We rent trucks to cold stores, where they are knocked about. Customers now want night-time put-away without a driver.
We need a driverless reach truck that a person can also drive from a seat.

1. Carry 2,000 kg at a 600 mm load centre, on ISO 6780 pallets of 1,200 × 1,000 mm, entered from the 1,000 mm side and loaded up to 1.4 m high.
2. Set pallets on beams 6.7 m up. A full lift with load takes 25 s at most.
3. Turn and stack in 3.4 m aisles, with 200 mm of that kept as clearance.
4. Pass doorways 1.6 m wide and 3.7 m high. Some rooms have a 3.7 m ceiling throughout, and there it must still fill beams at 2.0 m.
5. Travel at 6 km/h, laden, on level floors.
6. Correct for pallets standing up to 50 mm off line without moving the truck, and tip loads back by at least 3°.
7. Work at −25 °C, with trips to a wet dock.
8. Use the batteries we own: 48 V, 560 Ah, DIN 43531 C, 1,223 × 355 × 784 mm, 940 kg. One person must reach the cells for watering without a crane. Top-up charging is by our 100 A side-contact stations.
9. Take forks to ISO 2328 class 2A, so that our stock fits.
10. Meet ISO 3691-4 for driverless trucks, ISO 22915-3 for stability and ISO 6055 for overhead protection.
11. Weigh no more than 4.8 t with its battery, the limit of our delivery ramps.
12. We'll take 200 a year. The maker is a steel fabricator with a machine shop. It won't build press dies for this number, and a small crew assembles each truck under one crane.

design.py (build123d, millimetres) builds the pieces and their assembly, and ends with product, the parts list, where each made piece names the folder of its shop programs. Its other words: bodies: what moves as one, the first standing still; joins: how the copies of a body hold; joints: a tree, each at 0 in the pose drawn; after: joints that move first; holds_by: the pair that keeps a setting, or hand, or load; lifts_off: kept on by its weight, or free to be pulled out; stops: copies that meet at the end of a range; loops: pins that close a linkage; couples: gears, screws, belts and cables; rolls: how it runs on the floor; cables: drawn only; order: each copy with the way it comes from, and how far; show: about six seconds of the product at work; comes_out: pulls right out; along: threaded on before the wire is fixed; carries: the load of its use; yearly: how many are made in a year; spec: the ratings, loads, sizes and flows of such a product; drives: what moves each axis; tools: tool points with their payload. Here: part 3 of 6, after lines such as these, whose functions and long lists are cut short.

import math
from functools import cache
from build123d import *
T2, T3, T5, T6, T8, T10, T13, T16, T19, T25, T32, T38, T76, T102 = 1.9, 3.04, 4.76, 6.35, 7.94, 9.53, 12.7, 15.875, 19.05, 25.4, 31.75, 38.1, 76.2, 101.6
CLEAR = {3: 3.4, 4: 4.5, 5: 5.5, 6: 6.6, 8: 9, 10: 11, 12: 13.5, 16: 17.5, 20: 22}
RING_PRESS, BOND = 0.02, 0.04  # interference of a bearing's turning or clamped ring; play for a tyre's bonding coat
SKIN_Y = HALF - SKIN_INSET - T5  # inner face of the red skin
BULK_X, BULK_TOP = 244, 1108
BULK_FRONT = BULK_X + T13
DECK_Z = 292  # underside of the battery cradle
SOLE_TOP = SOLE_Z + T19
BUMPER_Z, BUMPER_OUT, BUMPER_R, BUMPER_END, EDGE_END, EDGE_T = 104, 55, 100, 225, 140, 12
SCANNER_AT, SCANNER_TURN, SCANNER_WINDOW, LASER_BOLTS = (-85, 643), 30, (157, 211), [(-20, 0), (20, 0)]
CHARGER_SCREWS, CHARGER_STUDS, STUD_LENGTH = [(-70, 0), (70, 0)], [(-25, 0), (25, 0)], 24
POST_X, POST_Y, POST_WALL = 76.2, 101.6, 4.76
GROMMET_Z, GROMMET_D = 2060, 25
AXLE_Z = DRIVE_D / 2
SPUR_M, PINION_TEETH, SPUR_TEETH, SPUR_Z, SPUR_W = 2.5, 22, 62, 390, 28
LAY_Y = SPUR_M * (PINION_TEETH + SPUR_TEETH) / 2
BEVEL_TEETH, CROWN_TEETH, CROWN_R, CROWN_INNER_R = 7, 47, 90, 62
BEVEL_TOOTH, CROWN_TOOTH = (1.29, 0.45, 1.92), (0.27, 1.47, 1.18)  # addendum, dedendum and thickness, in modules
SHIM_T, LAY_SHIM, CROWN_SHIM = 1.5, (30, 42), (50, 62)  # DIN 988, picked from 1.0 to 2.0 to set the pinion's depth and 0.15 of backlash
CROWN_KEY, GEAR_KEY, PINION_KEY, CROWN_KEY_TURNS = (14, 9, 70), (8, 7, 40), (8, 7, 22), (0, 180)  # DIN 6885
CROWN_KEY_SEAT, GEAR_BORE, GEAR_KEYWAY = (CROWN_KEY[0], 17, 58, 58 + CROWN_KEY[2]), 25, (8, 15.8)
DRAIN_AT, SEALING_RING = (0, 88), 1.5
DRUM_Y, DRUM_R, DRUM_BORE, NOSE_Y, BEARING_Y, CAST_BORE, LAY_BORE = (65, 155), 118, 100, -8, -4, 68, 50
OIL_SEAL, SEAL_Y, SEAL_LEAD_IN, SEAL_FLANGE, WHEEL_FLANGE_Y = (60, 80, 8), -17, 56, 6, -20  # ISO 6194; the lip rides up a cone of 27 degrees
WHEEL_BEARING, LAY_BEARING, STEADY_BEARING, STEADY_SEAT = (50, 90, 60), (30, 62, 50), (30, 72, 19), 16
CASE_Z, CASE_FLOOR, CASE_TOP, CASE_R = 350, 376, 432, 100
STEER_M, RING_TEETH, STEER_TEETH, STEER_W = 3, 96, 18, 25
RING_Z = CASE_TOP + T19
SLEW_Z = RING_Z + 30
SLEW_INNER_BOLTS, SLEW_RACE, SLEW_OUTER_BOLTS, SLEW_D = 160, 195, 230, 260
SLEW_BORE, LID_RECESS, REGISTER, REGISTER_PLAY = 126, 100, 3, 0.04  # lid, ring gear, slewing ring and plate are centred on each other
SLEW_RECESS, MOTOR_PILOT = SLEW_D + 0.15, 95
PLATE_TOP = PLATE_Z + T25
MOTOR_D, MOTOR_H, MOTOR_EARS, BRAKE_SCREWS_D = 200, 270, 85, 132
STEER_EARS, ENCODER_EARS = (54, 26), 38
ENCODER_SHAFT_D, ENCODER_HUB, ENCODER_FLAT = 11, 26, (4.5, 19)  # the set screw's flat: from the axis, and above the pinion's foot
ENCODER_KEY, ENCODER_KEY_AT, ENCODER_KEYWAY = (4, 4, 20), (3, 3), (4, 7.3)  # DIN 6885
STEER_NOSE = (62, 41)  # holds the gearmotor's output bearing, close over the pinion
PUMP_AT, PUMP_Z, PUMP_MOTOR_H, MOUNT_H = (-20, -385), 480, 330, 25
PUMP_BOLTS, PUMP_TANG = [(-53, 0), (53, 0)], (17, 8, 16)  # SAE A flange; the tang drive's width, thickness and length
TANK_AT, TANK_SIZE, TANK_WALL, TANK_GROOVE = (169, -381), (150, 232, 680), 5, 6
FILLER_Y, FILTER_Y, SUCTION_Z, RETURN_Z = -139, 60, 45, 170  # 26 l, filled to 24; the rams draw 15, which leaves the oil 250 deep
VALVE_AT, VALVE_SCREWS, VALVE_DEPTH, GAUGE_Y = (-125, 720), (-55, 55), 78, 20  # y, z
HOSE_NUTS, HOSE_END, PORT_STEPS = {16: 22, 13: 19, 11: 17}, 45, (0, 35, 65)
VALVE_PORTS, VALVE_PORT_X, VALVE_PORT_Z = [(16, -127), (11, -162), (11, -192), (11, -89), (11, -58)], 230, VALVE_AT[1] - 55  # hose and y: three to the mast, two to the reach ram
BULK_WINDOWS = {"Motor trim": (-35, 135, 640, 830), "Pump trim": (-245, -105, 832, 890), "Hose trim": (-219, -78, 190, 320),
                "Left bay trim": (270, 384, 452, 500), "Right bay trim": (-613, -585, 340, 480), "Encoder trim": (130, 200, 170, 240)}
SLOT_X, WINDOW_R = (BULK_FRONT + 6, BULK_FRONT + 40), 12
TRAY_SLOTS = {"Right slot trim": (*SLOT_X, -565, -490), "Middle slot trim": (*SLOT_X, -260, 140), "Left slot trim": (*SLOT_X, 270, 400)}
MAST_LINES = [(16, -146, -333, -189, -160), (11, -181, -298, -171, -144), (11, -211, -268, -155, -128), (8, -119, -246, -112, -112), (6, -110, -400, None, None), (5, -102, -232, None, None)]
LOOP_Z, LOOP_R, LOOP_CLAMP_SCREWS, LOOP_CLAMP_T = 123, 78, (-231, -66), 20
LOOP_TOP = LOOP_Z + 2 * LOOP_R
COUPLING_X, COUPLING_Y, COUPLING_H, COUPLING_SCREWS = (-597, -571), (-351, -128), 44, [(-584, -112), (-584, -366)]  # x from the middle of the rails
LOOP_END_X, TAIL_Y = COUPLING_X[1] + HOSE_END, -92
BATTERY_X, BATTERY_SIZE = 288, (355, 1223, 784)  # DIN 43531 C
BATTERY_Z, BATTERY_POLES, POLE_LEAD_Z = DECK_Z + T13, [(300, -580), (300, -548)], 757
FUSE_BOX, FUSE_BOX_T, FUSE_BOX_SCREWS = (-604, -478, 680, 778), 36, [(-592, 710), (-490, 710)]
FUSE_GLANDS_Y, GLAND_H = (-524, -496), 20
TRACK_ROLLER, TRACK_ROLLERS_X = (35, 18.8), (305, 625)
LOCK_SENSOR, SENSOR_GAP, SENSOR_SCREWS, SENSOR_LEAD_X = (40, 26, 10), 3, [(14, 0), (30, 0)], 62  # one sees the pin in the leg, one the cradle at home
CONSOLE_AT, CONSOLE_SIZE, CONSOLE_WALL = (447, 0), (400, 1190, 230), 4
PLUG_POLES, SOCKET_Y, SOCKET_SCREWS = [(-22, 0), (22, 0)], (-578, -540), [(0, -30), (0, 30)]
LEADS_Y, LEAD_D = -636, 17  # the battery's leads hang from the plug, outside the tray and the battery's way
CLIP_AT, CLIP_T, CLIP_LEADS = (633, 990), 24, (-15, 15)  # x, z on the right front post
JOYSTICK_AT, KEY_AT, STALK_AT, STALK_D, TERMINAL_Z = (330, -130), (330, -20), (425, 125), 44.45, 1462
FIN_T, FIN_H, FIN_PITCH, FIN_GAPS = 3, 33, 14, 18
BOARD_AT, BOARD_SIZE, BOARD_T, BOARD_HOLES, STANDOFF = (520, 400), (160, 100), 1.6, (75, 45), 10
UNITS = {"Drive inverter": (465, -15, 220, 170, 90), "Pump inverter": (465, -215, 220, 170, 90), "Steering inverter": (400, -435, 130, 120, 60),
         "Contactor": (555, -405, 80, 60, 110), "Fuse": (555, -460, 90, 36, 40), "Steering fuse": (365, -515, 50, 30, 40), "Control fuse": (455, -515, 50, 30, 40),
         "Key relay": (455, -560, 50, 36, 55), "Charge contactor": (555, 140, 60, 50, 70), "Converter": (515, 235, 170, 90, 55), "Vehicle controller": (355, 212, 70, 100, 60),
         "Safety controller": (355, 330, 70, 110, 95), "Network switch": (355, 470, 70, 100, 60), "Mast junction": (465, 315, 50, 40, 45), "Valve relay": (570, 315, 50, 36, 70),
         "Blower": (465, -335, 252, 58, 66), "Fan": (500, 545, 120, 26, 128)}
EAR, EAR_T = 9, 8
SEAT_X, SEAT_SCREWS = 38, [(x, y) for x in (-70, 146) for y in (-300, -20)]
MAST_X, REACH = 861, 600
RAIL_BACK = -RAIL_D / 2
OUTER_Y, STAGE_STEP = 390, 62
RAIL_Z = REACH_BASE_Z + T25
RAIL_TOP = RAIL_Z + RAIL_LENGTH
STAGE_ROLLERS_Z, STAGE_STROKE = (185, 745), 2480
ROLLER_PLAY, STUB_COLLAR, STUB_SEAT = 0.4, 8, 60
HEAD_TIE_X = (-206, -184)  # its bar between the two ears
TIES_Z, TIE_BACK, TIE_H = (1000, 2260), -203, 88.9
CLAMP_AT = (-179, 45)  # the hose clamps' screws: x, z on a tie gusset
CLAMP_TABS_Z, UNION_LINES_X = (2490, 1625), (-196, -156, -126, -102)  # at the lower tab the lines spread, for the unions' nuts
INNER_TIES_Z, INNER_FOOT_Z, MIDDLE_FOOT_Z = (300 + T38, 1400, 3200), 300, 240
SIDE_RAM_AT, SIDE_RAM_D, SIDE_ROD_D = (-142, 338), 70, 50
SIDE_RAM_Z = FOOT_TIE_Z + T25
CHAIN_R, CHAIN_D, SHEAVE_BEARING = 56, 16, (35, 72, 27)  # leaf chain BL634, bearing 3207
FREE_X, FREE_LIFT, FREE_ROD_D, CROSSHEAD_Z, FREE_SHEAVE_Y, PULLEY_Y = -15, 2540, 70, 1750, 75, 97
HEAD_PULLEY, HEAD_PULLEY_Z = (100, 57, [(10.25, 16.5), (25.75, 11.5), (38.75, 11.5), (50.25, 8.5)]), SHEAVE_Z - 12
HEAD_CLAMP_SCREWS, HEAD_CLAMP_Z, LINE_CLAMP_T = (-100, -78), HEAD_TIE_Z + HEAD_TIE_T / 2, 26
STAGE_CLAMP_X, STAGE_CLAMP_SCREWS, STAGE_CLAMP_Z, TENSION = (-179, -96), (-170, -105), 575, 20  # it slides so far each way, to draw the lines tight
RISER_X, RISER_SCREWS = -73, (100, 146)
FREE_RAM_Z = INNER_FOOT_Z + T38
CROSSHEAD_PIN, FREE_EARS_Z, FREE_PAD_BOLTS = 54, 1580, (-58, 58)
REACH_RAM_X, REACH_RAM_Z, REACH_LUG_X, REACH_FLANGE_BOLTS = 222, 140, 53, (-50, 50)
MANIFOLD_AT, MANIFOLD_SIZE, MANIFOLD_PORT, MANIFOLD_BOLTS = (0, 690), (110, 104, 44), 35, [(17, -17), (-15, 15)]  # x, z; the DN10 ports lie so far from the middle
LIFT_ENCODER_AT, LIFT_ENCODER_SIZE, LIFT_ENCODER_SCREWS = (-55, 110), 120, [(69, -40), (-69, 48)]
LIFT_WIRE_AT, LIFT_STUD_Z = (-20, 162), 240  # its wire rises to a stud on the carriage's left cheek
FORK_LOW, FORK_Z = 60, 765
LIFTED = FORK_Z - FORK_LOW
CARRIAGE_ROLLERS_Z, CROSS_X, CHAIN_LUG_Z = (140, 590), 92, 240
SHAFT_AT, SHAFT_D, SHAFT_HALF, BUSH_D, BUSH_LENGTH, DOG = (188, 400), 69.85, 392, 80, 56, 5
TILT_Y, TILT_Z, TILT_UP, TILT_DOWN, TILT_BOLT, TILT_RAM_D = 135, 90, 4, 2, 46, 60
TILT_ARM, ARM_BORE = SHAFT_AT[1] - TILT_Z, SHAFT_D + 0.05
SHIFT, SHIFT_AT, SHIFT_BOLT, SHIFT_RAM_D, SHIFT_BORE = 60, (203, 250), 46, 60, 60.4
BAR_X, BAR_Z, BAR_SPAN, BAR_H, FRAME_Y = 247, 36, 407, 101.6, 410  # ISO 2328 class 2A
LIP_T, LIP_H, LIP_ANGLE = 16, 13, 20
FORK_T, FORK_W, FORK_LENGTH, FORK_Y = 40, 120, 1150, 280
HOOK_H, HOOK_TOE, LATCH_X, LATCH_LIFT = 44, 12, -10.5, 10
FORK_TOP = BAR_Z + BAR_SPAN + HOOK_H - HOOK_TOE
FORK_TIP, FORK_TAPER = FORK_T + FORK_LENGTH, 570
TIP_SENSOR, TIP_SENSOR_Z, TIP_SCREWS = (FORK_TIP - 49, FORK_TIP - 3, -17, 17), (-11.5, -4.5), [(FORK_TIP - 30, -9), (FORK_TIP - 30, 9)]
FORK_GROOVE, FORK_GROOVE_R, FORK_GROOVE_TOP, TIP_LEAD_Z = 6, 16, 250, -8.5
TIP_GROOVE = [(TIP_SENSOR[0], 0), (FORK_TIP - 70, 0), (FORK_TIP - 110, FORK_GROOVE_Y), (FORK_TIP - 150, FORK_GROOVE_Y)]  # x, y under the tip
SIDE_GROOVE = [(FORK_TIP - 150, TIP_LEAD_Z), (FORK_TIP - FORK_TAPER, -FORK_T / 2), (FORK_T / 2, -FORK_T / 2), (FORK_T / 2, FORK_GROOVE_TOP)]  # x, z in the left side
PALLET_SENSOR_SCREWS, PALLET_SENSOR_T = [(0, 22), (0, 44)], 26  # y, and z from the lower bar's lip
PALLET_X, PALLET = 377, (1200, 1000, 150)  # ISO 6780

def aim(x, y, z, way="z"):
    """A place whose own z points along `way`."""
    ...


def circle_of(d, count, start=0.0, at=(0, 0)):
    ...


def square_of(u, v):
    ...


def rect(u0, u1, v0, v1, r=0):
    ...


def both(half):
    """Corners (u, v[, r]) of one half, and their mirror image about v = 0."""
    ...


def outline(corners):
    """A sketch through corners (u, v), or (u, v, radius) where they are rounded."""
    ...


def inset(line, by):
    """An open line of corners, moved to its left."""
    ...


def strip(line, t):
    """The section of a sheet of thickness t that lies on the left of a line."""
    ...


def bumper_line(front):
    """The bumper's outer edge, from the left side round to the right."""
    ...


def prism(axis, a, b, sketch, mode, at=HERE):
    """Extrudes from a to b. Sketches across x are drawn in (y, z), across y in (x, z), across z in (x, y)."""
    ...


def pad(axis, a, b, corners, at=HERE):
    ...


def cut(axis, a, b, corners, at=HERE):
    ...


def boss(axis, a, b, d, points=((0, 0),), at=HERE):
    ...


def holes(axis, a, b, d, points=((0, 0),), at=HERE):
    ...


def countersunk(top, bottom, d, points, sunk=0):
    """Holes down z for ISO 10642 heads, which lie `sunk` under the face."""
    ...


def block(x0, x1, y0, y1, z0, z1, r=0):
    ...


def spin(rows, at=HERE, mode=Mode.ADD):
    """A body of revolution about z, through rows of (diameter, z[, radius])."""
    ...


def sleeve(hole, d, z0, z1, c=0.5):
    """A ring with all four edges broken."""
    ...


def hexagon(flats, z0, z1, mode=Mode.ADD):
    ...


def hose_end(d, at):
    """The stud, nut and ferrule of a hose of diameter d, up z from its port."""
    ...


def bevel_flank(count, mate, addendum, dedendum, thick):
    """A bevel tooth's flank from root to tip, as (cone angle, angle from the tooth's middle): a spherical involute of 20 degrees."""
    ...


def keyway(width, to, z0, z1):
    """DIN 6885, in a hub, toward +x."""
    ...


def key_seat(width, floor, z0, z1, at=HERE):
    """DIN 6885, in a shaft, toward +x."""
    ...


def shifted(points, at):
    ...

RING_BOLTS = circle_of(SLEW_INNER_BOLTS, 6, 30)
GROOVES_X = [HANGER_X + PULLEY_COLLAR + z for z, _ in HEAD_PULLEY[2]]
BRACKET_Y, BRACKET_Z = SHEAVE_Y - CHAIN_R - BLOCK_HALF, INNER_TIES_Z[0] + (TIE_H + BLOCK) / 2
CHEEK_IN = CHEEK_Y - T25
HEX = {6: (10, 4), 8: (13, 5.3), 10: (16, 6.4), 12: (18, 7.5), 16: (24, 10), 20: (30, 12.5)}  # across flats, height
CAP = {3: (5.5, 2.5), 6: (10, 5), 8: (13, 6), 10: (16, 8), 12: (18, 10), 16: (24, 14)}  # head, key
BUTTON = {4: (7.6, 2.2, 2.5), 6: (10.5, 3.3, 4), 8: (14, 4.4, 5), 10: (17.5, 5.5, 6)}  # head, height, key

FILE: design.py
@cache
def make_screw(standard, d, length):
    tip = [(d, 0.6 - length), (d - 1.2, -length), (0, -length)] if d > 3 else [(d, -length), (0, -length)]
    with BuildPart() as p:
        if standard == "ISO4017":
            spin([(0, 0), (d, 0), *tip])
            hexagon(HEX[d][0], 0, HEX[d][1])
        elif standard == "ISO4762":
            spin([(0, d), (CAP[d][0] - 0.2 * d, d), (CAP[d][0], 0.9 * d), (CAP[d][0], 0), (d, 0), *tip])
            hexagon(CAP[d][1], 0.45 * d, d, Mode.SUBTRACT)
        elif standard == "ISO7380":
            head, high, key = BUTTON[d]
            spin([(0, high), (0.5 * head, high), (head, 0.35 * high), (head, 0), (d, 0), *tip])
            hexagon(key, 0.4 * high, high, Mode.SUBTRACT)
        elif standard == "ISO10642":
            spin([(0, 0), (2.24 * d, 0), (d, -0.62 * d), *tip])
            hexagon(BUTTON[d][2], -0.4 * d, 0, Mode.SUBTRACT)
        else:
            spin([(0, 0), (d, 0), *tip])
            hexagon(d / 2, -0.6 * d, 0, Mode.SUBTRACT)
    return p.part


def make_nut(d, flats, high):
    with BuildPart() as p:
        hexagon(flats, 0, high)
        holes("z", 0, high, d)
    return p.part


WASHER_T = 1.6


def make_cover_washer():
    with BuildPart() as p:
        boss("z", 0, WASHER_T, 18)
        holes("z", 0, WASHER_T, 6.4)
    return p.part


def make_grommet():
    with BuildPart() as p:
        lip = GROMMET_D + 4
        spin([(13, -2), (lip - 2, -2), (lip, 0), (GROMMET_D, 0), (GROMMET_D, POST_WALL), (lip + 4, POST_WALL), (lip + 4, POST_WALL + 3, 2), (13, POST_WALL + 3)])
    return p.part


def make_sealing_ring():
    with BuildPart() as p:
        boss("z", 0, SEALING_RING, 17.9)
        holes("z", 0, SEALING_RING, 12.2)
    return p.part


def make_breather():
    """Its taper thread points down from z = 0."""
    with BuildPart() as p:
        spin([(0, -10), (12, -10), (12, 2), (14, 2), (14, 8), (18, 8), (18, 15, 2), (0, 15)])
        hexagon(14, 2, 7)
    return p.part


def make_shim(hole, d):
    with BuildPart() as p:
        boss("z", 0, SHIM_T, d)
        holes("z", 0, SHIM_T, hole + 0.1)
    return p.part


def make_nipple():
    """DIN 71412 A; its taper thread points down from z = 0."""
    with BuildPart() as p:
        spin([(0, -5), (6, -5), (6, 3.5), (4.5, 4.5), (4.5, 6), (6.5, 7.5), (6.5, 8.5), (4, 10.5), (0, 10.5)])
        hexagon(7, 0.5, 3.5)
    return p.part


def make_track_roller():
    """Its stud points down from z = 0."""
    d, wide = TRACK_ROLLER
    with BuildPart() as p:
        spin([(0, -24), (14, -24), (16, -23), (16, 0), (26, 0), (26, 0.8), (d - 1, 0.8), (d, 1.3), (d, wide - 0.5), (d - 1, wide), (0, wide)])
        hexagon(8, wide - 6, wide, Mode.SUBTRACT)
    return p.part


def fork_groove(line, width):
    return strip(inset([line[0], *[(*corner, FORK_GROOVE_R) for corner in line[1:-1]], line[-1]], -width / 2), width)

def make_fork():
    """Forged, with a thickened heel and the hooks of ISO 2328 class 2A; x from the back of the shank."""
    tip, root = FORK_TIP, LIP_T + 0.3 + HOOK_TOE * math.tan(math.radians(LIP_ANGLE))
    hook = [(0, 0), (-LIP_T - 0.3, 0), (-root, -HOOK_TOE), (-T32, -HOOK_TOE), (-T32, HOOK_H - HOOK_TOE), (0, HOOK_H - HOOK_TOE)]
    with BuildPart() as p:
        pad("y", -FORK_W / 2, FORK_W / 2, [(0, -FORK_T, 30), (tip - FORK_TAPER, -FORK_T), (tip, -12, 4), (tip, 0, 4), (FORK_T, 0, 20), (FORK_T, FORK_TOP, 10), (0, FORK_TOP)])
        for at in (Pos(0, 0, BAR_Z + BAR_SPAN), Pos(0, 0, BAR_Z - 1) * Rot(180, 0, 0)):
            pad("y", -50, 50, hook, at)
        holes("z", FORK_TOP - 22, FORK_TOP, 16, [(LATCH_X, 0)])
        holes("z", BAR_Z + BAR_SPAN, FORK_TOP, 10.2, [(LATCH_X, 0)])
        cut("z", -FORK_T, TIP_SENSOR_Z[1], rect(TIP_SENSOR[0] - 1, tip + 10, TIP_SENSOR[2] - 1, TIP_SENSOR[3] + 1, 3))
        countersunk(0, TIP_SENSOR_Z[1], 4, TIP_SCREWS)
        cut("z", -FORK_T, TIP_LEAD_Z + FORK_GROOVE / 2, fork_groove(TIP_GROOVE, FORK_GROOVE + 1))
        cut("y", FORK_W / 2 - FORK_GROOVE, FORK_W / 2, fork_groove([(SIDE_GROOVE[0][0] + 10, TIP_LEAD_Z - 0.2), *SIDE_GROOVE[1:]], FORK_GROOVE))
    return p.part


def make_tip_sensor():
    """Looks ahead out of the fork's tip; in the fork's frame."""
    with BuildPart() as p:
        block(*TIP_SENSOR, *TIP_SENSOR_Z, 3)
        holes("z", *TIP_SENSOR_Z, 4, TIP_SCREWS)
        holes("x", TIP_SENSOR[1] - 1, TIP_SENSOR[1], 5, [(y, sum(TIP_SENSOR_Z) / 2) for y in (-6, 6)])
    return p.part


def make_pallet_sensor():
    """Reaches down to the pallet's deck, and tells when that is home on the forks; its y points up."""
    with BuildPart() as p:
        block(-20, 20, -BAR_Z, 54, 0, PALLET_SENSOR_T, 4)
        holes("z", 0, PALLET_SENSOR_T, CLEAR[6], PALLET_SENSOR_SCREWS)
        holes("z", PALLET_SENSOR_T - 2, PALLET_SENSOR_T, 18, [(0, 13 - BAR_Z)])
    return p.part


def make_latch_body():
    with BuildPart() as p:
        hexagon(19, 0, 8)
        boss("z", -20, 0, 16)
        holes("z", -20, 8, 10.1)
        holes("z", -16.05, LATCH_LIFT - 12, 13.1)
    return p.part


def make_latch_pin():
    """Drops into a notch of the fork bar, and lifts out by its knob."""
    with BuildPart() as p:
        spin([(0, -40), (9, -40), (10, -39.5), (10, -16), (13, -16), (13, -12), (10, -12), (10, 8), (16, 8), (16, 18), (30, 22), (30, 30, 3), (0, 30)])
    return p.part


def make_dog_screw():
    """Its tip on z = 0."""
    with BuildPart() as p:
        spin([(0, 0), (8.5, 0), (8.5, DOG + 1), (12, DOG + 1), (12, 25), (0, 25)])
        hexagon(6, 18, 25, Mode.SUBTRACT)
    return p.part


def make_trim(name):
    """A length of rubber channel, laid round a window."""
    (u0, u1, v0, v1), t = (BULK_WINDOWS[name], T13) if name in BULK_WINDOWS else (TRAY_SLOTS[name], T8)
    grown = lambda by: rect(u0 - by, u1 + by, v0 - by, v1 + by, WINDOW_R + by)
    with BuildPart() as p:
        for z0, z1, by in ((-1.5, 0, 2), (0, t, 0), (t, t + 1.5, 2)):
            pad("z", z0, z1, grown(by))
        cut("z", -2, t + 2, grown(-2))
    return p.part


RAIL_LINES_Y, CLAMP_T = -401, 24


def make_hose_clamp(lines_x=tuple(line[-1] for line in MAST_LINES[:4])):
    """Two halves, drawn as one; its back on y = 0."""
    with BuildPart() as p:
        block(min(CLAMP_AT[0], lines_x[0]) - 11, lines_x[-1] + 10, -CLAMP_T, 0, -15, 15, 2)
        for (d, *_), x in zip(MAST_LINES, lines_x):
            holes("z", -15, 15, d + 0.2, [(x, RAIL_LINES_Y + OUTER_Y)])
        holes("y", -CLAMP_T, 0, CLEAR[8], [(CLAMP_AT[0], 0)])
    return p.part


def make_union_clamp():
    """A wider clamp with a straight union in each thin hose; its nuts and the hoses' ferrules stand out above and below."""
    with BuildPart() as p:
        add(make_hose_clamp(UNION_LINES_X))
        for (d, *_), x in zip(MAST_LINES[1:3], UNION_LINES_X[1:3]):
            for z, way in ((15, "z"), (-15, "-z")):
                hose_end(d, aim(x, RAIL_LINES_Y + OUTER_Y, z, way))
            holes("z", -15 - HOSE_END, 15 + HOSE_END, d + 0.2, [(x, RAIL_LINES_Y + OUTER_Y)])
    return p.part


def line_bores(y):
    """For the four lines of the head pulley."""
    for (d, *_), x in zip(MAST_LINES, GROOVES_X):
        holes("z", -15, 15, d + 0.2, [(x, y)])


def make_head_clamp():
    """Two halves, drawn as one; it is screwed to the head tie from behind."""
    back, r = HEAD_TIE_X[1], HEAD_PULLEY[0]
    with BuildPart() as p:
        block(back, GROOVES_X[-1] + 6, -r - 10, HEAD_CLAMP_SCREWS[1] + 8, -15, 15, 2)
        line_bores(-r)
        holes("x", back, back + 16, 6, [(y, 0) for y in HEAD_CLAMP_SCREWS])
    return p.part


def make_stage_clamp():
    """Two halves, drawn as one."""
    with BuildPart() as p:
        block(*STAGE_CLAMP_X, BRACKET_Y - LINE_CLAMP_T, BRACKET_Y, -15, 15, 2)
        line_bores(HEAD_PULLEY[0])
        holes("y", BRACKET_Y - LINE_CLAMP_T, BRACKET_Y, CLEAR[6], [(x, 0) for x in STAGE_CLAMP_SCREWS])
    return p.part


def make_riser_clamp(side, d, lines_y):
    """Two halves, drawn as one, on the front of the middle inner tie."""
    near, far = sorted(side * y for y in RISER_SCREWS)
    with BuildPart() as p:
        block(RAIL_BACK, RAIL_BACK + LINE_CLAMP_T, near - 8, far + 8, -15, 15, 2)
        holes("z", -15, 15, d + 0.2, [(RISER_X, side * y) for y in lines_y])
        holes("x", RAIL_BACK, RAIL_BACK + LINE_CLAMP_T, CLEAR[6], [(near, 0), (far, 0)])
    return p.part


def make_loop_clamp():
    """Bridges the hose window, and holds the fixed end of the rolling loop; its back on x = 0."""
    (right, left), (y0, y1, _, _) = LOOP_CLAMP_SCREWS, BULK_WINDOWS["Hose trim"]
    with BuildPart() as p:
        block(0, LOOP_CLAMP_T, right - 9, left + 9, LOOP_TOP - 11, LOOP_TOP + 11)
        cut("z", 0, DECK_Z, rect(0, 2, y0 - 3, y1 + 3))
        for d, y, *_ in MAST_LINES:
            holes("x", 0, LOOP_CLAMP_T, d + 0.2, [(y, LOOP_TOP)])
        holes("x", 0, LOOP_CLAMP_T, CLEAR[8], [(y, LOOP_TOP) for y in LOOP_CLAMP_SCREWS])
    return p.part


def make_coupling_block():
    """Holds the moving end of the rolling loop. Its drillings turn the oil forward again; a lug on its left foot grips the cables."""
    (back, front), (right, left), lug = COUPLING_X, COUPLING_Y, TAIL_Y - 4
    with BuildPart() as p:
        block(back, front, right, left, RAIL_Z, RAIL_Z + COUPLING_H, 3)
        pad("z", RAIL_Z, RAIL_Z + EAR_T, [(back, right - 28, 3), (front, right - 28, 3), (front, left), (LOOP_END_X, left), (LOOP_END_X, lug), (back, lug, 3)])
        block(LOOP_END_X - 15, LOOP_END_X, left, lug, RAIL_Z, LOOP_Z + 10)
        for d, lane, out, *_ in MAST_LINES[:3]:
            for y in (lane, out):
                hose_end(d, aim(front, y, LOOP_Z, "x"))
        for d, lane, *_ in MAST_LINES[3:]:
            holes("x", LOOP_END_X - 15, LOOP_END_X, d + 0.2, [(lane, LOOP_Z)])
        holes("z", RAIL_Z, RAIL_Z + EAR_T, CLEAR[8], COUPLING_SCREWS)
    return p.part


def race(bore, d, wide, gap):
    """The line between a bearing's rings, with the rolling elements as a ridge."""
    mid, ridge = bore + 0.4 * (d - bore) + gap, 0.25 * (d - bore)
    return [(mid, 0), (mid, wide / 4), (mid + ridge, wide / 4), (mid + ridge, 3 * wide / 4), (mid, 3 * wide / 4), (mid, wide)]


def make_inner_ring(bore, d, wide):
    with BuildPart() as p:
        spin([(bore, wide - 1), (bore, 1), (bore + 2, 0), *race(bore, d, wide, 0), (bore + 2, wide)])
    return p.part


def make_outer_ring(bore, d, wide):
    with BuildPart() as p:
        spin([(d, wide - 1), (d, 1), (d - 2, 0), *race(bore, d, wide, 0.06), (d - 2, wide)])
    return p.part


def make_slew_inner():
    with BuildPart() as p:
        spin([(SLEW_BORE, 0), (SLEW_RACE - 5, 0), (SLEW_RACE - 5, 12), (SLEW_RACE + 10, 20), (SLEW_RACE - 5, 28), (SLEW_RACE - 5, 35), (SLEW_BORE, 35)])
        holes("z", 0, 35, CLEAR[10], RING_BOLTS)
        holes("z", 24, 35, 18, RING_BOLTS)
    return p.part


def make_slew_outer():
    with BuildPart() as p:
        spin([(SLEW_D, 5), (SLEW_RACE - 4.9, 5), (SLEW_RACE - 4.9, 12), (SLEW_RACE + 10.1, 20), (SLEW_RACE - 4.9, 28), (SLEW_RACE - 4.9, 40), (SLEW_D, 40)])
        holes("z", 5, 40, 10, circle_of(SLEW_OUTER_BOLTS, 8, 22.5))
    return p.part


def make_tyre(d, rim, wide):
    with BuildPart() as p:
        spin([(rim + BOND, 0), (d - 6, 0, 4), (d, 10), (d, wide - 10), (d - 6, wide, 4), (rim + BOND, wide)])
    return p.part


def make_roller(d, wide):
    """A combined bearing: the rim runs between the flanges, the nose on the web."""
    with BuildPart() as p:
        spin([(STUB_SEAT, 0), (d - 3, 0), (d, 1.5), (d, wide - 4.5), (d - 3, wide - 3), (46, wide - 3), (40, wide), (0, wide), (0, 26.5), (STUB_SEAT, 26.5)])
    return p.part


def make_key(width, high, length):
    with BuildPart() as p:
        pad("x", 0, high, rect(-width / 2, width / 2, 0, length, width / 2))
    return p.part


def make_oil_seal():
    shaft, d, wide = OIL_SEAL
    with BuildPart() as p:
        spin([(shaft, 0), (d, 0), (d, wide), (d - 4, wide), (d - 4, 3), (shaft + 4, 3), (shaft + 4, wide - 1), (shaft, wide - 1)])
    return p.part


def make_lay_shaft():
    """The bevel pinion with its shank; a tooth stands on +y."""
    top, collar, heel = SPUR_Z + SPUR_W - 0.5, CASE_Z - LAY_BEARING[2] - SHIM_T, CROWN_R + 2
    flank, sections = bevel_flank(BEVEL_TEETH, CROWN_TEETH, *BEVEL_TOOTH), []
    for z in (CROWN_INNER_R, heel):
        side = lambda k, s: [Vector(0, z * math.tan(g), AXLE_Z + z).rotate(Axis.Z, 360 * k / BEVEL_TEETH + s * math.degrees(a)) for g, a in flank]
        edges = [edge for k in range(BEVEL_TEETH) for edge in (Edge.make_spline(side(k, -1)), Edge.make_line(side(k, -1)[-1], side(k, 1)[-1]),
                                                               Edge.make_spline(side(k, 1)[::-1]), Edge.make_line(side(k, 1)[0], side(k + 1, -1)[0]))]
        sections.append(Face(Wire(edges)))
    with BuildPart() as p:
        loft(sections, ruled=True)
        spin([(0, AXLE_Z + heel), (39, AXLE_Z + heel), (39, collar), (LAY_BEARING[0], collar), (LAY_BEARING[0], CASE_Z - 1), (25, CASE_Z - 1), (25, top), (0, top)])
        key_seat(8, 8.5, SPUR_Z - 22, SPUR_Z - 22 + GEAR_KEY[2])
        holes("z", top - 20, top, 10)
    return p.part


def make_crown_wheel():
    """Along z, which is the truck's y; a gap stands on -y."""
    (root, *_, tip), start = bevel_flank(CROWN_TEETH, BEVEL_TEETH, *CROWN_TOOTH), BEARING_Y + WHEEL_BEARING[2] + SHIM_T
    face, beyond = lambda r: (2 * r, LAY_Y + r / math.tan(tip[0])), [t + (t - r) / 5 for r, t in zip(root, tip)]
    corner = lambda r, g, a, s: Vector(s * r * math.tan(math.pi / CROWN_TEETH - a), -r, LAY_Y + r / math.tan(g))
    sections = [Wire.make_polygon([corner(r, *root, -1), corner(r, *root, 1), corner(r, *beyond, 1), corner(r, *beyond, -1)]) for r in (CROWN_INNER_R - 4, CROWN_R + 4)]
    with BuildPart() as p:
        spin([(45, start), (62, start), (62, start + 2), (74, start + 4), (74, 120), (2 * CROWN_INNER_R - 2, 120), face(CROWN_INNER_R), face(CROWN_R), (2 * CROWN_R, 133), (45, 133)])
        with PolarLocations(0, CROWN_TEETH):
            add(Solid.make_loft(sections, ruled=True), mode=Mode.SUBTRACT)
        cut("z", start, 133, rect(-26.3, 26.3, -CROWN_KEY[0] / 2, CROWN_KEY[0] / 2))  # two keyways
    return p.part


def motor_body(d, high):
    """An induction motor's stator between two end shields, the upper one vented, with tie rods and four ears."""
    spin([(34, 0), (d + 6, 0), (d + 6, 45), (d - 6, 47), (d - 6, high - 67), (d + 6, high - 65), (d + 6, high - 8), (d - 10, high), (34, high),
          (34, high - 22), (d - 20, high - 22), (d - 20, high - 62), (112, high - 62), (112, 50), (d - 20, 50), (d - 20, 22), (34, 22)])
    ear = outline([(d / 2 - 5, -17), (MOTOR_EARS * math.sqrt(2) + 17, -17, 17), (MOTOR_EARS * math.sqrt(2) + 17, 17, 17), (d / 2 - 5, 17)])
    prism("z", 0, 12, Sketch([ear.moved(Rot(0, 0, turn)) for turn in range(45, 360, 90)]), Mode.ADD)
    boss("z", 40, high - 60, 7, circle_of(d - 2, 4, 20))
    vents = Sketch([outline(rect(d / 2 - 14, d / 2 + 6, -6, 6)).moved(Rot(0, 0, turn)) for turn in range(9, 360, 22)])
    prism("z", high - 55, high - 26, vents, Mode.SUBTRACT)


def make_drive_stator():
    with BuildPart() as p:
        motor_body(MOTOR_D, MOTOR_H)
        spin([(34, 0), (MOTOR_PILOT, 0), (MOTOR_PILOT, -5), (MOTOR_PILOT - 2, -6), (34, -6)])
        holes("z", 0, 12, CLEAR[10], square_of(MOTOR_EARS, MOTOR_EARS))
        holes("z", MOTOR_H - 16, MOTOR_H, 8, circle_of(BRAKE_SCREWS_D, 3))
        block(MOTOR_D / 2 - 6, MOTOR_D / 2 + 24, -40, 40, 150, 195, 4)  # terminals
    return p.part


def make_drive_rotor():
    """From the motor's flange."""
    low, seat = SPUR_Z + 0.5 - PLATE_TOP, RING_Z - STEADY_SEAT + STEADY_BEARING[2] - PLATE_TOP
    with BuildPart() as p:
        spin([(0, low), (25, low), (25, low + SPUR_W - 0.5), (30, low + SPUR_W - 0.5), (30, seat), (33.9, seat), (33.9, 22.1), (48, 22.1), (48, 55), (111, 55), (111, MOTOR_H - 66),
              (48, MOTOR_H - 66), (48, MOTOR_H - 22.1), (33.9, MOTOR_H - 22.1), (33.9, MOTOR_H + 1), (25, MOTOR_H + 1), (25, MOTOR_H + 24), (0, MOTOR_H + 24)])
        for z in (low + 1, MOTOR_H + 1.5):
            key_seat(8, 8.5, z, z + PINION_KEY[2])
        holes("z", low, low + 20, 10)
    return p.part


def make_brake_magnet():
    with BuildPart() as p:
        spin([(120, 0), (154, 0), (154, 54), (150, 56), (50, 56), (50, 14), (120, 14)])
        holes("z", 0, 56, CLEAR[8], circle_of(BRAKE_SCREWS_D, 3))
    return p.part


def make_brake_disc():
    with BuildPart() as p:
        spin([(25, 1), (46, 1), (46, 0.3), (116, 0.3), (116, 13.7), (46, 13.7), (46, 24), (25, 24)])
        keyway(*GEAR_KEYWAY, 0, 24)
    return p.part


def make_steering_motor():
    nose, long = STEER_NOSE
    with BuildPart() as p:
        spin([(25.1, -long), (nose - 2, -long), (nose, 1 - long), (nose, 0), (92, 0), (92, 95), (110, 100), (110, 135), (104, 137), (104, 235), (110, 237), (110, 285), (96, 295), (0, 295), (0, 40), (44, 40), (44, 20), (25.1, 20)])
        block(-STEER_EARS[0] - 10, STEER_EARS[0] + 10, -STEER_EARS[1] - 12, STEER_EARS[1] + 12, 0, 10, 8)
        holes("z", 0, 10, CLEAR[8], square_of(*STEER_EARS))
        for z in (108, 120, 246, 258, 270):
            spin([(104, z), (112, z), (112, z + 5), (104, z + 5)], mode=Mode.SUBTRACT)
    return p.part


STEER_PINION_Z = SLEW_Z - STEER_W


def make_steering_output():
    low = STEER_PINION_Z - PLATE_TOP
    with BuildPart() as p:
        spin([(0, low), (25, low), (25, 20.05), (43.9, 20.05), (43.9, 39.95), (0, 39.95)])
        key_seat(8, 8.5, low + 2, low + 2 + GEAR_KEY[2])
    return p.part


def make_encoder_body():
    with BuildPart() as p:
        spin([(11.1, -10), (36, -10), (36, 0), (58, 0), (58, 48), (52, 52), (0, 52), (0, 20), (24, 20), (24, 10), (11.1, 10)])
        block(-9, 9, -ENCODER_EARS - 8, ENCODER_EARS + 8, 0, 5, 6)
        holes("z", -10, 10, 11.1)
        holes("z", 0, 5, CLEAR[6], [(0, s * ENCODER_EARS) for s in (-1, 1)])
    return p.part


ENCODER_PINION_Z = SLEW_Z - 14


def make_encoder_shaft():
    low, d, (flat, screw_z), (floor, key_z) = ENCODER_PINION_Z - PLATE_TOP, ENCODER_SHAFT_D, ENCODER_FLAT, ENCODER_KEY_AT
    with BuildPart() as p:
        spin([(0, low), (d - 1, low), (d, low + 0.5), (d, 10.05), (23.9, 10.05), (23.9, 19.95), (0, 19.95)])
        key_seat(ENCODER_KEY[0], floor, low + key_z, low + key_z + ENCODER_KEY[2])
        cut("x", -d, -flat, rect(-d, d, low + screw_z - 3.2, low + screw_z + 3.2))
    return p.part


def make_pump_stator():
    with BuildPart() as p:
        motor_body(MOTOR_D + 6, PUMP_MOTOR_H)
        holes("z", 0, 12, CLEAR[8], square_of(MOTOR_EARS, MOTOR_EARS))
        holes("z", 0, 18, 10, PUMP_BOLTS)
        block(-40, 40, 40, 80, PUMP_MOTOR_H, PUMP_MOTOR_H + 26, 4)  # terminals
    return p.part


def make_pump_rotor():
    high, (wide, thick, long) = PUMP_MOTOR_H, PUMP_TANG
    with BuildPart() as p:
        spin([(0, 1), (33.9, 1), (33.9, 22.1), (48, 22.1), (48, 55), (111, 55), (111, high - 66), (48, high - 66), (48, high - 22.1), (33.9, high - 22.1), (33.9, high), (0, high)])
        cut("z", 0, long, rect(-wide / 2 - 0.02, wide / 2 + 0.02, -thick / 2 - 0.02, thick / 2 + 0.02))
    return p.part


def make_pump_body():
    """Hangs from z = 0; SAE A two-bolt flange."""
    with BuildPart() as p:
        block(-66, 66, -30, 30, -14, 0, 20)
        block(-40, 40, -50, 50, -135, -14, 16)
        holes("z", -14, 0, CLEAR[10], PUMP_BOLTS)
        boss("x", -58, 0, 34, [(0, -95)])  # pressure port
        boss("z", -143, -135, 16, square_of(24, 34))
        boss("z", -150, -135, 36)  # suction port
        holes("z", -120, 0, 20.1)
        holes("z", -95, -65, 44.1)
    return p.part


def make_pump_shaft():
    wide, thick, long = PUMP_TANG
    with BuildPart() as p:
        spin([(0, -119), (20, -119), (20, -94.95), (44, -94.95), (44, -65.05), (20, -65.05), (20, 1), (0, 1)])
        block(-wide / 2, wide / 2, -thick / 2, thick / 2, 1, long)
    return p.part


def make_rubber_mount():
    with BuildPart() as p:
        spin([(0, -8), (8, -8), (8, 0), (40, 0), (40, 3), (34, MOUNT_H / 2), (40, MOUNT_H - 3), (40, MOUNT_H), (8, MOUNT_H), (8, MOUNT_H - 11), (0, MOUNT_H - 11)])
    return p.part


def make_valve_block():
    """Its mounting face on x = 0; four sections with their coils."""
    with BuildPart() as p:
        block(-VALVE_DEPTH, 0, -78, 78, -55, 55, 3)
        for z0, z1 in ((55, 110), (-110, -55)):
            boss("z", z0, z1, 32, [(-42, y) for y in (-57, -19, 19, 57)])
        holes("x", -20, 0, 12, [(y, 0) for y in VALVE_SCREWS])
        holes("x", -VALVE_DEPTH, 14 - VALVE_DEPTH, 12, [(GAUGE_Y, 0)])
        for d, y in VALVE_PORTS:
            hose_end(d, aim(VALVE_PORT_X - BULK_X, y - VALVE_AT[0], VALVE_PORT_Z - VALVE_AT[1], "-z"))
    return p.part


def make_pressure_sensor():
    """Weighs the load by the pressure in the lift rams' line."""
    with BuildPart() as p:
        hexagon(22, 0, 8)
        spin([(0, -12), (12, -12), (12, 0), (20, 0), (20, 36), (12, 36), (12, 46), (0, 46)])
    return p.part


def barb(d):
    """A neck that snaps through the tank's wall."""
    under = -TANK_WALL - 0.6
    return [(d - 2, under - 5), (d + 0.8, under - 0.4), (d + 0.8, under), (d, under), (d, 0)]


def make_filter_head():
    """Its down pipe ends under the oil at any height of the mast."""
    with BuildPart() as p:
        spin([(0, RETURN_Z - TANK_SIZE[2]), (28, RETURN_Z - TANK_SIZE[2]), (28, -155), (38, -150), *barb(40), (84, 0), (84, 34), (92, 34), (92, 42), (60, 52), (0, 52)])
        boss("y", 0, 52, 26, [(0, 20)], Rot(0, 0, 45))
    return p.part


def make_filler_cap():
    with BuildPart() as p:
        spin([(0, -160), (6, -160), (6, -30), (38, -30), *barb(40), (50, 0), (50, 70), (62, 70), (62, 91, 4), (0, 91)])
    return p.part


def make_suction_fitting():
    with BuildPart() as p:
        spin([(20, -12), (28, -12), *barb(30), (40, 0), (40, 5), (27, 5), (27, 16), (20, 16)])
    return p.part


def barrel(bore, d, rod, cap, room, gland):
    """A cylinder's barrel up z from its base."""
    spin([(0, 0), (d, 0), (d, cap + room + gland), (rod + 0.1, cap + room + gland), (rod + 0.1, cap + room), (bore, cap + room), (bore, cap), (0, cap)])


def piston_rod(bore, rod, piston, length):
    """A piston and its rod, up z from the piston's foot."""
    spin([(0, 0), (bore - 0.1, 0), (bore - 0.1, piston), (rod, piston), (rod, length), (0, length)])


REACH_CAP, SIDE_CAP, FREE_CAP, TILT_CAP, SHIFT_CAP = 20, 30, 30, 12, 120
REACH_ROD = MAST_X + REACH_LUG_X - REACH_RAM_X - REACH_CAP
SIDE_ROD = RAIL_TOP - T32 - SIDE_RAM_Z - SIDE_CAP
FREE_ROD = CROSSHEAD_Z - FREE_RAM_Z - FREE_CAP
TILT_OUT, TILT_IN = (TILT_ARM * math.tan(math.radians(a)) for a in (TILT_UP, TILT_DOWN))
TILT_RAM_X = 14
TILT_ROD_X = TILT_RAM_X + TILT_CAP + TILT_IN
SHIFT_RAM_Y = TILT_Y + T25 / 2 + 12
SHIFT_ROD_Y = SHIFT_RAM_Y - SHIFT_CAP - SHIFT


def make_reach_barrel():
    flange = BULK_FRONT - REACH_RAM_X
    with BuildPart() as p:
        block(-66, 66, -34, 34, flange, flange + 12, 12)
        holes("z", flange, flange + 12, 63)
        barrel(50, 63, 32, REACH_CAP, REACH + 30, 40)
        holes("z", flange, flange + 12, CLEAR[12], [(x, 0) for x in REACH_FLANGE_BOLTS])
    return p.part


def make_reach_rod():
    with BuildPart() as p:
        piston_rod(50, 32, 30, REACH_ROD)
        holes("z", REACH_ROD - 30, REACH_ROD, 16)
    return p.part


def make_side_barrel():
    top = SIDE_CAP + STAGE_STROKE + 50 + 75
    with BuildPart() as p:
        barrel(58, SIDE_RAM_D, SIDE_ROD_D, SIDE_CAP, STAGE_STROKE + 50, 75)
        sleeve(SIDE_RAM_D - 4, 82, top - 50, top, 1)
        holes("z", 0, 24, 16)
    return p.part


def make_side_rod():
    with BuildPart() as p:
        piston_rod(58, SIDE_ROD_D, 50, SIDE_ROD)
        holes("z", SIDE_ROD - 30, SIDE_ROD, 16)
    return p.part


def make_free_barrel():
    """With the pad for the middle tie, and the ears for the chain anchors."""
    top, pad_z, ears = FREE_CAP + FREE_LIFT / 2 + 100, INNER_TIES_Z[1] - FREE_RAM_Z, FREE_EARS_Z - FREE_RAM_Z
    with BuildPart() as p:
        back = RAIL_BACK - FREE_X
        pad("z", pad_z + 15, pad_z + TIE_H - 15, both([(-20, 36), (back + 12, 36), (back + 12, 72), (back, 72)]))
        pad("z", ears, ears + T25, both([(-10, 44), (-30, 96, 10), (-CHAIN_R - 15, 96, 8)]))
        holes("z", 0, top, 90)
        barrel(78, 90, FREE_ROD_D, FREE_CAP, FREE_LIFT / 2 + 40, 60)
        sleeve(86, 104, top - 70, top, 2)
        holes("z", 0, 24, 16)
        holes("z", ears, ears + T25, CLEAR[16], [(-CHAIN_R, s * FREE_SHEAVE_Y) for s in (-1, 1)])
        holes("x", back, back + 12, CLEAR[12], [(y, pad_z + TIE_H / 2) for y in FREE_PAD_BOLTS])
    return p.part


def make_free_rod():
    with BuildPart() as p:
        piston_rod(78, FREE_ROD_D, 40, FREE_ROD)
        spin([(0, FREE_ROD), (39.9, FREE_ROD), (39.9, FREE_ROD + 19), (38, FREE_ROD + 20), (0, FREE_ROD + 20)])
    return p.part


def make_tilt_barrel():
    face, room = CROSS_X + T25 - TILT_RAM_X, TILT_OUT + TILT_IN + 22
    with BuildPart() as p:
        block(-32, 32, -TILT_BOLT - 12, TILT_BOLT + 12, face, face + 10, 10)
        holes("z", face, face + 10, TILT_RAM_D)
        barrel(50, TILT_RAM_D, 28, TILT_CAP, room, face + 10 - TILT_CAP - room)
        holes("z", face, face + 10, CLEAR[12], [(0, s * TILT_BOLT) for s in (-1, 1)])
    return p.part


def make_tilt_rod():
    pin = SHAFT_AT[0] - TILT_ROD_X
    with BuildPart() as p:
        piston_rod(50, 28, 22, pin - 40)
        pad("x", -25, 25, [(-22, pin - 42), (22, pin - 42), (22, pin + 18, 18), (-22, pin + 18, 18)])
        cut("y", -30, 30, rect(-T25 / 2 - 0.3, T25 / 2 + 0.3, pin - 29, pin + 30))
        holes("x", -25, 25, 20, [(0, pin)])
    return p.part


def make_pin(d, length):
    c = d / 10
    with BuildPart() as p:
        spin([(0, 0), (d - 2 * c, 0), (d, c), (d, length - c), (d - 2 * c, length), (0, length)])
    return p.part


def make_shift_barrel():
    with BuildPart() as p:
        barrel(50, SHIFT_RAM_D, 25, SHIFT_CAP, 2 * SHIFT + 30, 50)
        block(-32, 32, -SHIFT_BOLT - 11, SHIFT_BOLT + 11, 0, 12, 10)
        holes("z", 0, 12, CLEAR[10], [(0, s * SHIFT_BOLT) for s in (-1, 1)])
    return p.part


def make_shift_rod():
    with BuildPart() as p:
        piston_rod(50, 25, 30, SHIFT_ROD_Y + FRAME_Y)
        holes("z", SHIFT_ROD_Y + FRAME_Y - 26, SHIFT_ROD_Y + FRAME_Y, 12)
    return p.part


ANCHOR_H, ANCHOR_STUD, ANCHOR_SET = 75, 72, 20


def make_chain_anchor():
    """Two nuts lock it on its plate, whose top is z = 0; they set the chain's length."""
    with BuildPart() as p:
        block(-10, 10, -15, 15, ANCHOR_SET, ANCHOR_H, 2)
        boss("z", -ANCHOR_STUD, ANCHOR_SET, 16)
        boss("y", -17, 17, 8, [(0, ANCHOR_H - 12)])
    return p.part


def make_battery():
    deep, wide, high = BATTERY_SIZE
    with BuildPart() as p:
        block(0, deep, -wide / 2, wide / 2, 0, high, 6)
        cut("z", high - 50, high, rect(6, deep - 6, 6 - wide / 2, wide / 2 - 6))
        cells = [(deep / 2 + 84 * (i - 1.5), 200 * (j - 2.5)) for i in range(4) for j in range(6)]
        boss("z", high - 50, high - 26, 34, cells)  # filler plugs
        prism("z", high - 50, high - 32, Sketch([outline(rect(x - 9, x + 9, y + 45, y + 145)) for x, y in cells if y < 400]), Mode.ADD)  # links
        boss("z", high - 50, high - 36, 24, BATTERY_POLES)
        holes("y", -wide / 2, wide / 2, 30, [(x, high - 26) for x in (70, deep - 70)])  # lifting eyes
        holes("x", deep - 6, deep, LEAD_D + 7, [(y, POLE_LEAD_Z) for _, y in BATTERY_POLES])
        holes("x", deep - 10, deep, 6, FUSE_BOX_SCREWS)
    return p.part


def make_battery_fuse():
    """The poles' leads come in through its back, which is x = 0, and leave by two glands below."""
    with BuildPart() as p:
        pad("x", 0, FUSE_BOX_T, rect(*FUSE_BOX, 6))
        boss("z", FUSE_BOX[2] - GLAND_H, FUSE_BOX[2], LEAD_D + 8, [(FUSE_BOX_T / 2, y) for y in FUSE_GLANDS_Y])
        holes("x", 0, FUSE_BOX_T, CLEAR[6], FUSE_BOX_SCREWS)
    return p.part


def make_lead_clip():
    """Two halves, drawn as one; z points outward."""
    with BuildPart() as p:
        block(-11, 11, CLIP_LEADS[0] - 14, CLIP_LEADS[1] + 14, 0, CLIP_T, 3)
        holes("x", -11, 11, LEAD_D + 0.2, [(v, -LEADS_Y - SKIN_Y) for v in CLIP_LEADS])
        holes("z", 0, CLIP_T, CLEAR[6])
    return p.part


def make_lock_sensor():
    """Its sensing face is x = 0."""
    long, wide, high = LOCK_SENSOR
    with BuildPart() as p:
        block(0, long, -wide / 2, wide / 2, 0, high, 2)
        countersunk(high, 0, 4, SENSOR_SCREWS)
    return p.part

def make_unit(name):
    """A boxed electrical unit with two ears, and a row of terminals or plugs on top."""
    _, _, length, width, high = UNITS[name]
    with BuildPart() as p:
        block(-length / 2 - 2 * EAR, length / 2 + 2 * EAR, -width / 2, width / 2, 0, EAR_T, 4)
        holes("z", 0, EAR_T, CLEAR[6], [(s * (length / 2 + EAR), 0) for s in (-1, 1)])
        if name == "Fan":
            block(-length / 2, length / 2, -width / 2, width / 2, EAR_T, high)
            holes("y", -width, width, length - 8, [(0, EAR_T + length / 2)])
            boss("y", -width / 2, width / 2, 42, [(0, EAR_T + length / 2)])
            for turn in range(0, 360, 72):
                pad("y", -8, 8, [(15, -5), (length / 2 - 3, -4), (length / 2 - 8, 22), (15, 7)], Pos(0, 0, EAR_T + length / 2) * Rot(0, turn, 0))
            guard = Sketch([outline(rect(x - 1, x + 1, EAR_T, high)) for x in range(-48, 49, 8)])
            for y in (-width / 2, width / 2 - 2):
                prism("y", y, y + 2, guard, Mode.ADD)
        elif name == "Blower":
            pad("x", -length / 2, length / 2, [(-width / 2, EAR_T), (width / 2, EAR_T), (width / 2, high, 24), (-width / 2, high, 24)])
            cut("y", width / 2 - 6, width / 2, rect(6 - length / 2, length / 2 - 6, 3, FIN_H))
            prism("y", -width / 2, 6 - width / 2, Sketch([outline(rect(x - 4, x + 4, EAR_T + 4, high - 6)) for x in range(-110, 111, 11)]), Mode.SUBTRACT)
        else:
            block(-length / 2, length / 2, 2 - width / 2, width / 2 - 2, EAR_T, high - 12, 6)
            count = 5 if "inverter" in name else 2
            boss("z", high - 12, high, 16, [((k - (count - 1) / 2) * length / (count + 0.5), 0) for k in range(count)])
            if width > 80:
                block(-25, 25, width / 2 - 26, width / 2 - 8, high - 12, high - 2, 3)
    return p.part


def make_standoff():
    with BuildPart() as p:
        hexagon(5.5, 0, STANDOFF)
        boss("z", -6, 0, 3)
        holes("z", STANDOFF - 6, STANDOFF, 3)
    return p.part


NECK = 16


def neck():
    """The M22 x 1.5 neck of a panel device."""
    boss("z", -NECK, 0, 22)


def make_stop_button():
    with BuildPart() as p:
        neck()
        spin([(0, 0), (76, 0), (76, 2), (30, 2), (30, 16), (44, 16), (44, 28, 6), (0, 32)])
        boss("z", -48, -NECK, 20)
    return p.part


def make_key_switch():
    with BuildPart() as p:
        neck()
        spin([(0, 0), (30, 0), (30, 10), (0, 10)])
        pad("y", -1.5, 1.5, rect(-11, 11, 9, 38, 5))
    return p.part


def make_joystick():
    with BuildPart() as p:
        neck()
        spin([(0, 0), (64, 0), (64, 5), (40, 14), (44, 20), (22, 32), (18, 42), (38, 52, 8), (34, 84, 10), (0, 84)])
    return p.part


def make_battery_plug():
    """Stays on the battery's leads. Its two sleeves pass the console into the socket; z points outward."""
    out = -LEADS_Y - CONSOLE_SIZE[1] / 2
    with BuildPart() as p:
        block(-42, 42, -50, 62, 0, 14, 8)
        block(-36, 36, -20, 30, 14, out, 6)
        boss("z", -(SOCKET_Y[0] + 28) - CONSOLE_SIZE[1] / 2, 0, 24, PLUG_POLES)
        boss("y", -70, 24, 24, shifted(PLUG_POLES, (0, out)))
        pad("x", -8, 8, strip([(52, 13), (52, out + 4, 12), (-44, out + 4, 12), (-44, 13)], 8))
    return p.part


def make_battery_socket():
    """x and z from its middle."""
    front, back = SOCKET_Y
    with BuildPart() as p:
        pad("y", front, back, rect(-40, 40, -45, 45, 6))
        holes("y", front, front + 28, 24, PLUG_POLES)
        holes("y", back - 12, back, 8, SOCKET_SCREWS)
        boss("z", 45, 55, 18, shifted(PLUG_POLES, (0, (front + back) / 2)))
    return p.part


def make_rear_sensor():
    with BuildPart() as p:
        neck()
        spin([(0, 0), (46, 0), (46, 26, 8), (0, 26)])
    return p.part


def make_charging_contact():
    """Two bars with ramps, which the charger's brushes meet; each has its own insulated stud behind."""
    with BuildPart() as p:
        block(-90, 90, -50, 50, 0, 14, 8)
        boss("z", -STUD_LENGTH, 0, 20, CHARGER_STUDS)
        holes("z", 0, 12, 8, CHARGER_SCREWS)
        for v in (-36, 12):
            pad("y", v, v + 24, [(-82, 14), (82, 14), (66, 20), (-66, 20)])
    return p.part


def make_tiller_base():
    with BuildPart() as p:
        neck()
        spin([(0, 0), (70, 0), (60, 40), (16.1, 40), (16.1, 22), (30, 22), (30, 10), (0, 10)])
    return p.part


def make_hand_wheel():
    with BuildPart() as p:
        spin([(0, 10.05), (29.9, 10.05), (29.9, 21.95), (16, 21.95), (16, 44), (56, 44), (50, 66), (0, 66)])
        spin([(164, 58, 10), (208, 58, 10), (208, 80, 10), (164, 80, 10)])
        for turn in (30, 150, 270):
            pad("y", -12, 12, [(20, 50), (90, 62), (90, 72), (20, 62)], Rot(0, 0, turn))
        spin([(0, 76), (20, 76), (20, 90), (44, 100, 8), (44, 124, 12), (0, 124)], Pos(0, -92, 0))
    return p.part


def socket():
    """The M8 hole in the foot of a lamp or sensor."""
    holes("z", 0, 16, 8)


def make_pedal():
    with BuildPart() as p:
        pad("x", -36, 36, [(-80, 0), (75, 0), (75, 62, 6), (55, 66), (-80, 14, 4)])
        socket()
    return p.part


def make_beacon():
    with BuildPart() as p:
        spin([(0, 0), (84, 0), (84, 14), (76, 14), (70, 48, 14), (0, 48)])
        socket()
    return p.part


def make_spot_lamp():
    """Throws the blue spot behind the truck."""
    with BuildPart() as p:
        block(-30, 22, -32, 32, 0, 20, 6)
        spin([(0, -42), (50, -42, 8), (88, -8), (88, 24), (76, 24), (76, 20), (0, 26)], Pos(-38, 0, 62) * Rot(0, -112, 0))
        block(-28, 6, -14, 14, 20, 52)
        socket()
    return p.part


def make_navigation_laser():
    with BuildPart() as p:
        block(-50, 50, -50, 50, 0, 72, 14)
        spin([(0, 72), (84, 72), (94, 112), (100, 112), (100, 126, 6), (0, 126)])
        holes("z", 0, 16, 8, LASER_BOLTS)
    return p.part


def make_line_lamp():
    """Draws a blue line on the floor beside the truck; its z points outward."""
    with BuildPart() as p:
        block(-26, 26, -24, 24, 0, 28, 5)
        socket()
    return p.part


def make_roof_camera():
    """Its foot on z = 0, against a slat; its y points up."""
    with BuildPart() as p:
        block(-20, 20, -80, 18, 0, 18, 4)
        pad("x", -36, 36, rect(-55, 40, -28, 28, 8), Pos(0, -105, 6) * Rot(16, 0, 0))
        socket()
    return p.part


def make_scanner():
    with BuildPart() as p:
        block(-40, 40, -40, 40, 0, 34, 25)
        spin([(0, 34), (70, 34), (84, 80), (86, 80), (86, 88, 3), (0, 88)])
        holes("z", 0, 16, 8, LASER_BOLTS)
    return p.part


def make_horn():
    with BuildPart() as p:
        spin([(0, 0), (40, 0), (40, 18), (92, 24), (92, 36), (70, 38), (70, 42), (0, 44)])
        holes("z", -1, 0, 8)
        boss("z", -12, 0, 8)
    return p.part


def make_wire_encoder():
    """The reach's draw-wire encoder, with an M8 stud in its foot."""
    with BuildPart() as p:
        block(-30, 30, -30, 30, 0, 50, 8)
        boss("z", 50, 80, 40)
        boss("z", -12, 0, 8)
    return p.part


def make_lift_encoder():
    """A drum for 10 m of wire, with its encoder behind and the wire's nozzle on top."""
    half, wire_at = LIFT_ENCODER_SIZE / 2, [a - b for a, b in zip(LIFT_WIRE_AT, LIFT_ENCODER_AT)]
    with BuildPart() as p:
        pad("x", -half, half, rect(-half, half, 0, 2 * half))
        boss("x", -2 * half, -half, 58, [(0, half)])
        boss("z", 2 * half, 2 * half + 20, 14, [wire_at])
        for x, y in LIFT_ENCODER_SCREWS:
            block(x - 12, x + 12, y - 11, y + 11, 0, EAR_T, 3)
        holes("z", 0, EAR_T, CLEAR[8], LIFT_ENCODER_SCREWS)
    return p.part


def make_ball_stud():
    """Takes the eye of the lift encoder's wire; its thread points down from z = 0."""
    ball = CHEEK_IN - LIFT_WIRE_AT[1]
    with BuildPart() as p:
        spin([(0, -12), (6, -12), (6, 0), (5, 0), (5, ball - 5), (10, ball - 5, 2), (10, ball + 5, 4), (0, ball + 5)])
        hexagon(10, 0, 5)
    return p.part


def make_pallet_camera():
    with BuildPart() as p:
        block(-45, 45, -20, 20, 0, 34, 6)
        holes("z", 30, 34, 22, [(-22, 0), (22, 0)])
        socket()
    return p.part


def make_manifold():
    """Three hoses come in at the top and go on from the rear; the side rams' leaves below. Its y points up, and its z outward."""
    long, high, thick = MANIFOLD_SIZE
    with BuildPart() as p:
        block(-long / 2, long / 2, -high / 2, high / 2, 0, thick, 3)
        for (d, *_), step in zip(MAST_LINES, PORT_STEPS):
            hose_end(d, aim(MANIFOLD_PORT - step, high / 2, thick / 2, "y"))
            hose_end(d, aim(-long / 2, step - MANIFOLD_PORT, thick / 2, "-x"))
        hose_end(13, aim(-MANIFOLD_PORT, -high / 2, thick / 2, "-y"))
        holes("z", 0, thick, CLEAR[10], MANIFOLD_BOLTS)
    return p.part


def make_junction_box():
    with BuildPart() as p:
        block(-32, 32, -38, 38, 0, 80, 4)
        holes("z", 0, 18, 10)
    return p.part


def make_terminal():
    """Stands on the stalk, with its screen to the left."""
    with BuildPart() as p:
        pad("y", -32, 32, rect(-175, 175, 0, 305, 8))
        cut("y", 30, 32, rect(-155, 155, 40, 285, 4))
        holes("z", 0, 40, STALK_D + 0.2)
        holes("y", -32, 0, 8, [(0, 20)])
        holes("y", -32, -16, 6, [(0, 250)])
    return p.part


def make_radio():
    """Its back, with an M6 stud, on y = 0."""
    with BuildPart() as p:
        pad("y", -28, 0, rect(-48, 48, -55, 55, 4))
        spin([(0, 55), (20, 55), (16, 235, 6), (0, 235)], Pos(-36, -14, 0))
        boss("y", 0, 12, 6)
    return p.part


def make_seat():
    """Faces +y; x from its middle, z from the deck."""
    with BuildPart() as p:
        block(-150, 150, -345, 25, 0, 85, 25)
        with BuildPart() as cushion:
            with Locations((0, -155, 137)):
                Box(366, 440, 110)
            fillet(cushion.edges(), 42)
        with BuildPart() as back:
            pad("y", -55, 55, [(-200, 0, 40), (200, 0, 40), (200, 390, 50), (105, 530, 50), (-105, 530, 50), (-200, 390, 50)], Pos(0, -335, 150) * Rot(7, 0, 0))
            fillet([e for f in back.faces().sort_by(SortBy.AREA)[-2:] for e in f.edges()], 30)
        holes("z", 0, 18, 8, shifted(SEAT_SCREWS, (-SEAT_X, 0)))
    return p.part


def make_safety_edge():
    """The rubber contact strip on the bumper."""
    with BuildPart() as p:
        pad("z", -13, 13, strip(bumper_line(EDGE_END), -EDGE_T))
    return p.part


def make_pallet():
    """Its deck's underside on z = 0."""
    length, width, high = PALLET
    with BuildPart() as p:
        block(0, length, -width / 2, width / 2, 25 - high, 25, 25)
        for s in (-1, 1):
            cut("x", 0, length, rect(s * 75, s * 380, -high, 0))
            cut("y", -width, width, rect(length / 2 + s * 80, length / 2 + s * 400, 50 - high, -12, 10))
    return p.part


def make_load():
    """Four wrapped tiers of cartons."""
    length, width, _ = PALLET
    with BuildPart() as p:
        block(20, length - 20, 20 - width / 2, width / 2 - 20, 0, 1190, 20)
        for tier, (back, front) in enumerate(((0, 10), (10, -10), (25, 15), (5, 0))):
            for x0, x1 in ((back, length / 2 - 3 + 90 * (-1) ** tier), (length / 2 + 3 + 90 * (-1) ** tier, length - front)):
                block(x0, x1, -width / 2, width / 2, 300 * tier, 300 * tier + 294, 25)
    return p.part


# ---------------------------------------------------------------- places
MAST, CARRIAGE = Pos(MAST_X, 0, 0), Pos(MAST_X, 0, FORK_Z)
CROSSHEAD = MAST * Pos(FREE_X, 0, CROSSHEAD_Z + LIFTED / 2)
PUMP, TANK = Pos(*PUMP_AT, PUMP_Z + MOUNT_H), Pos(*TANK_AT, SOLE_TOP)
WHEEL = aim(0, 0, AXLE_Z, "y")
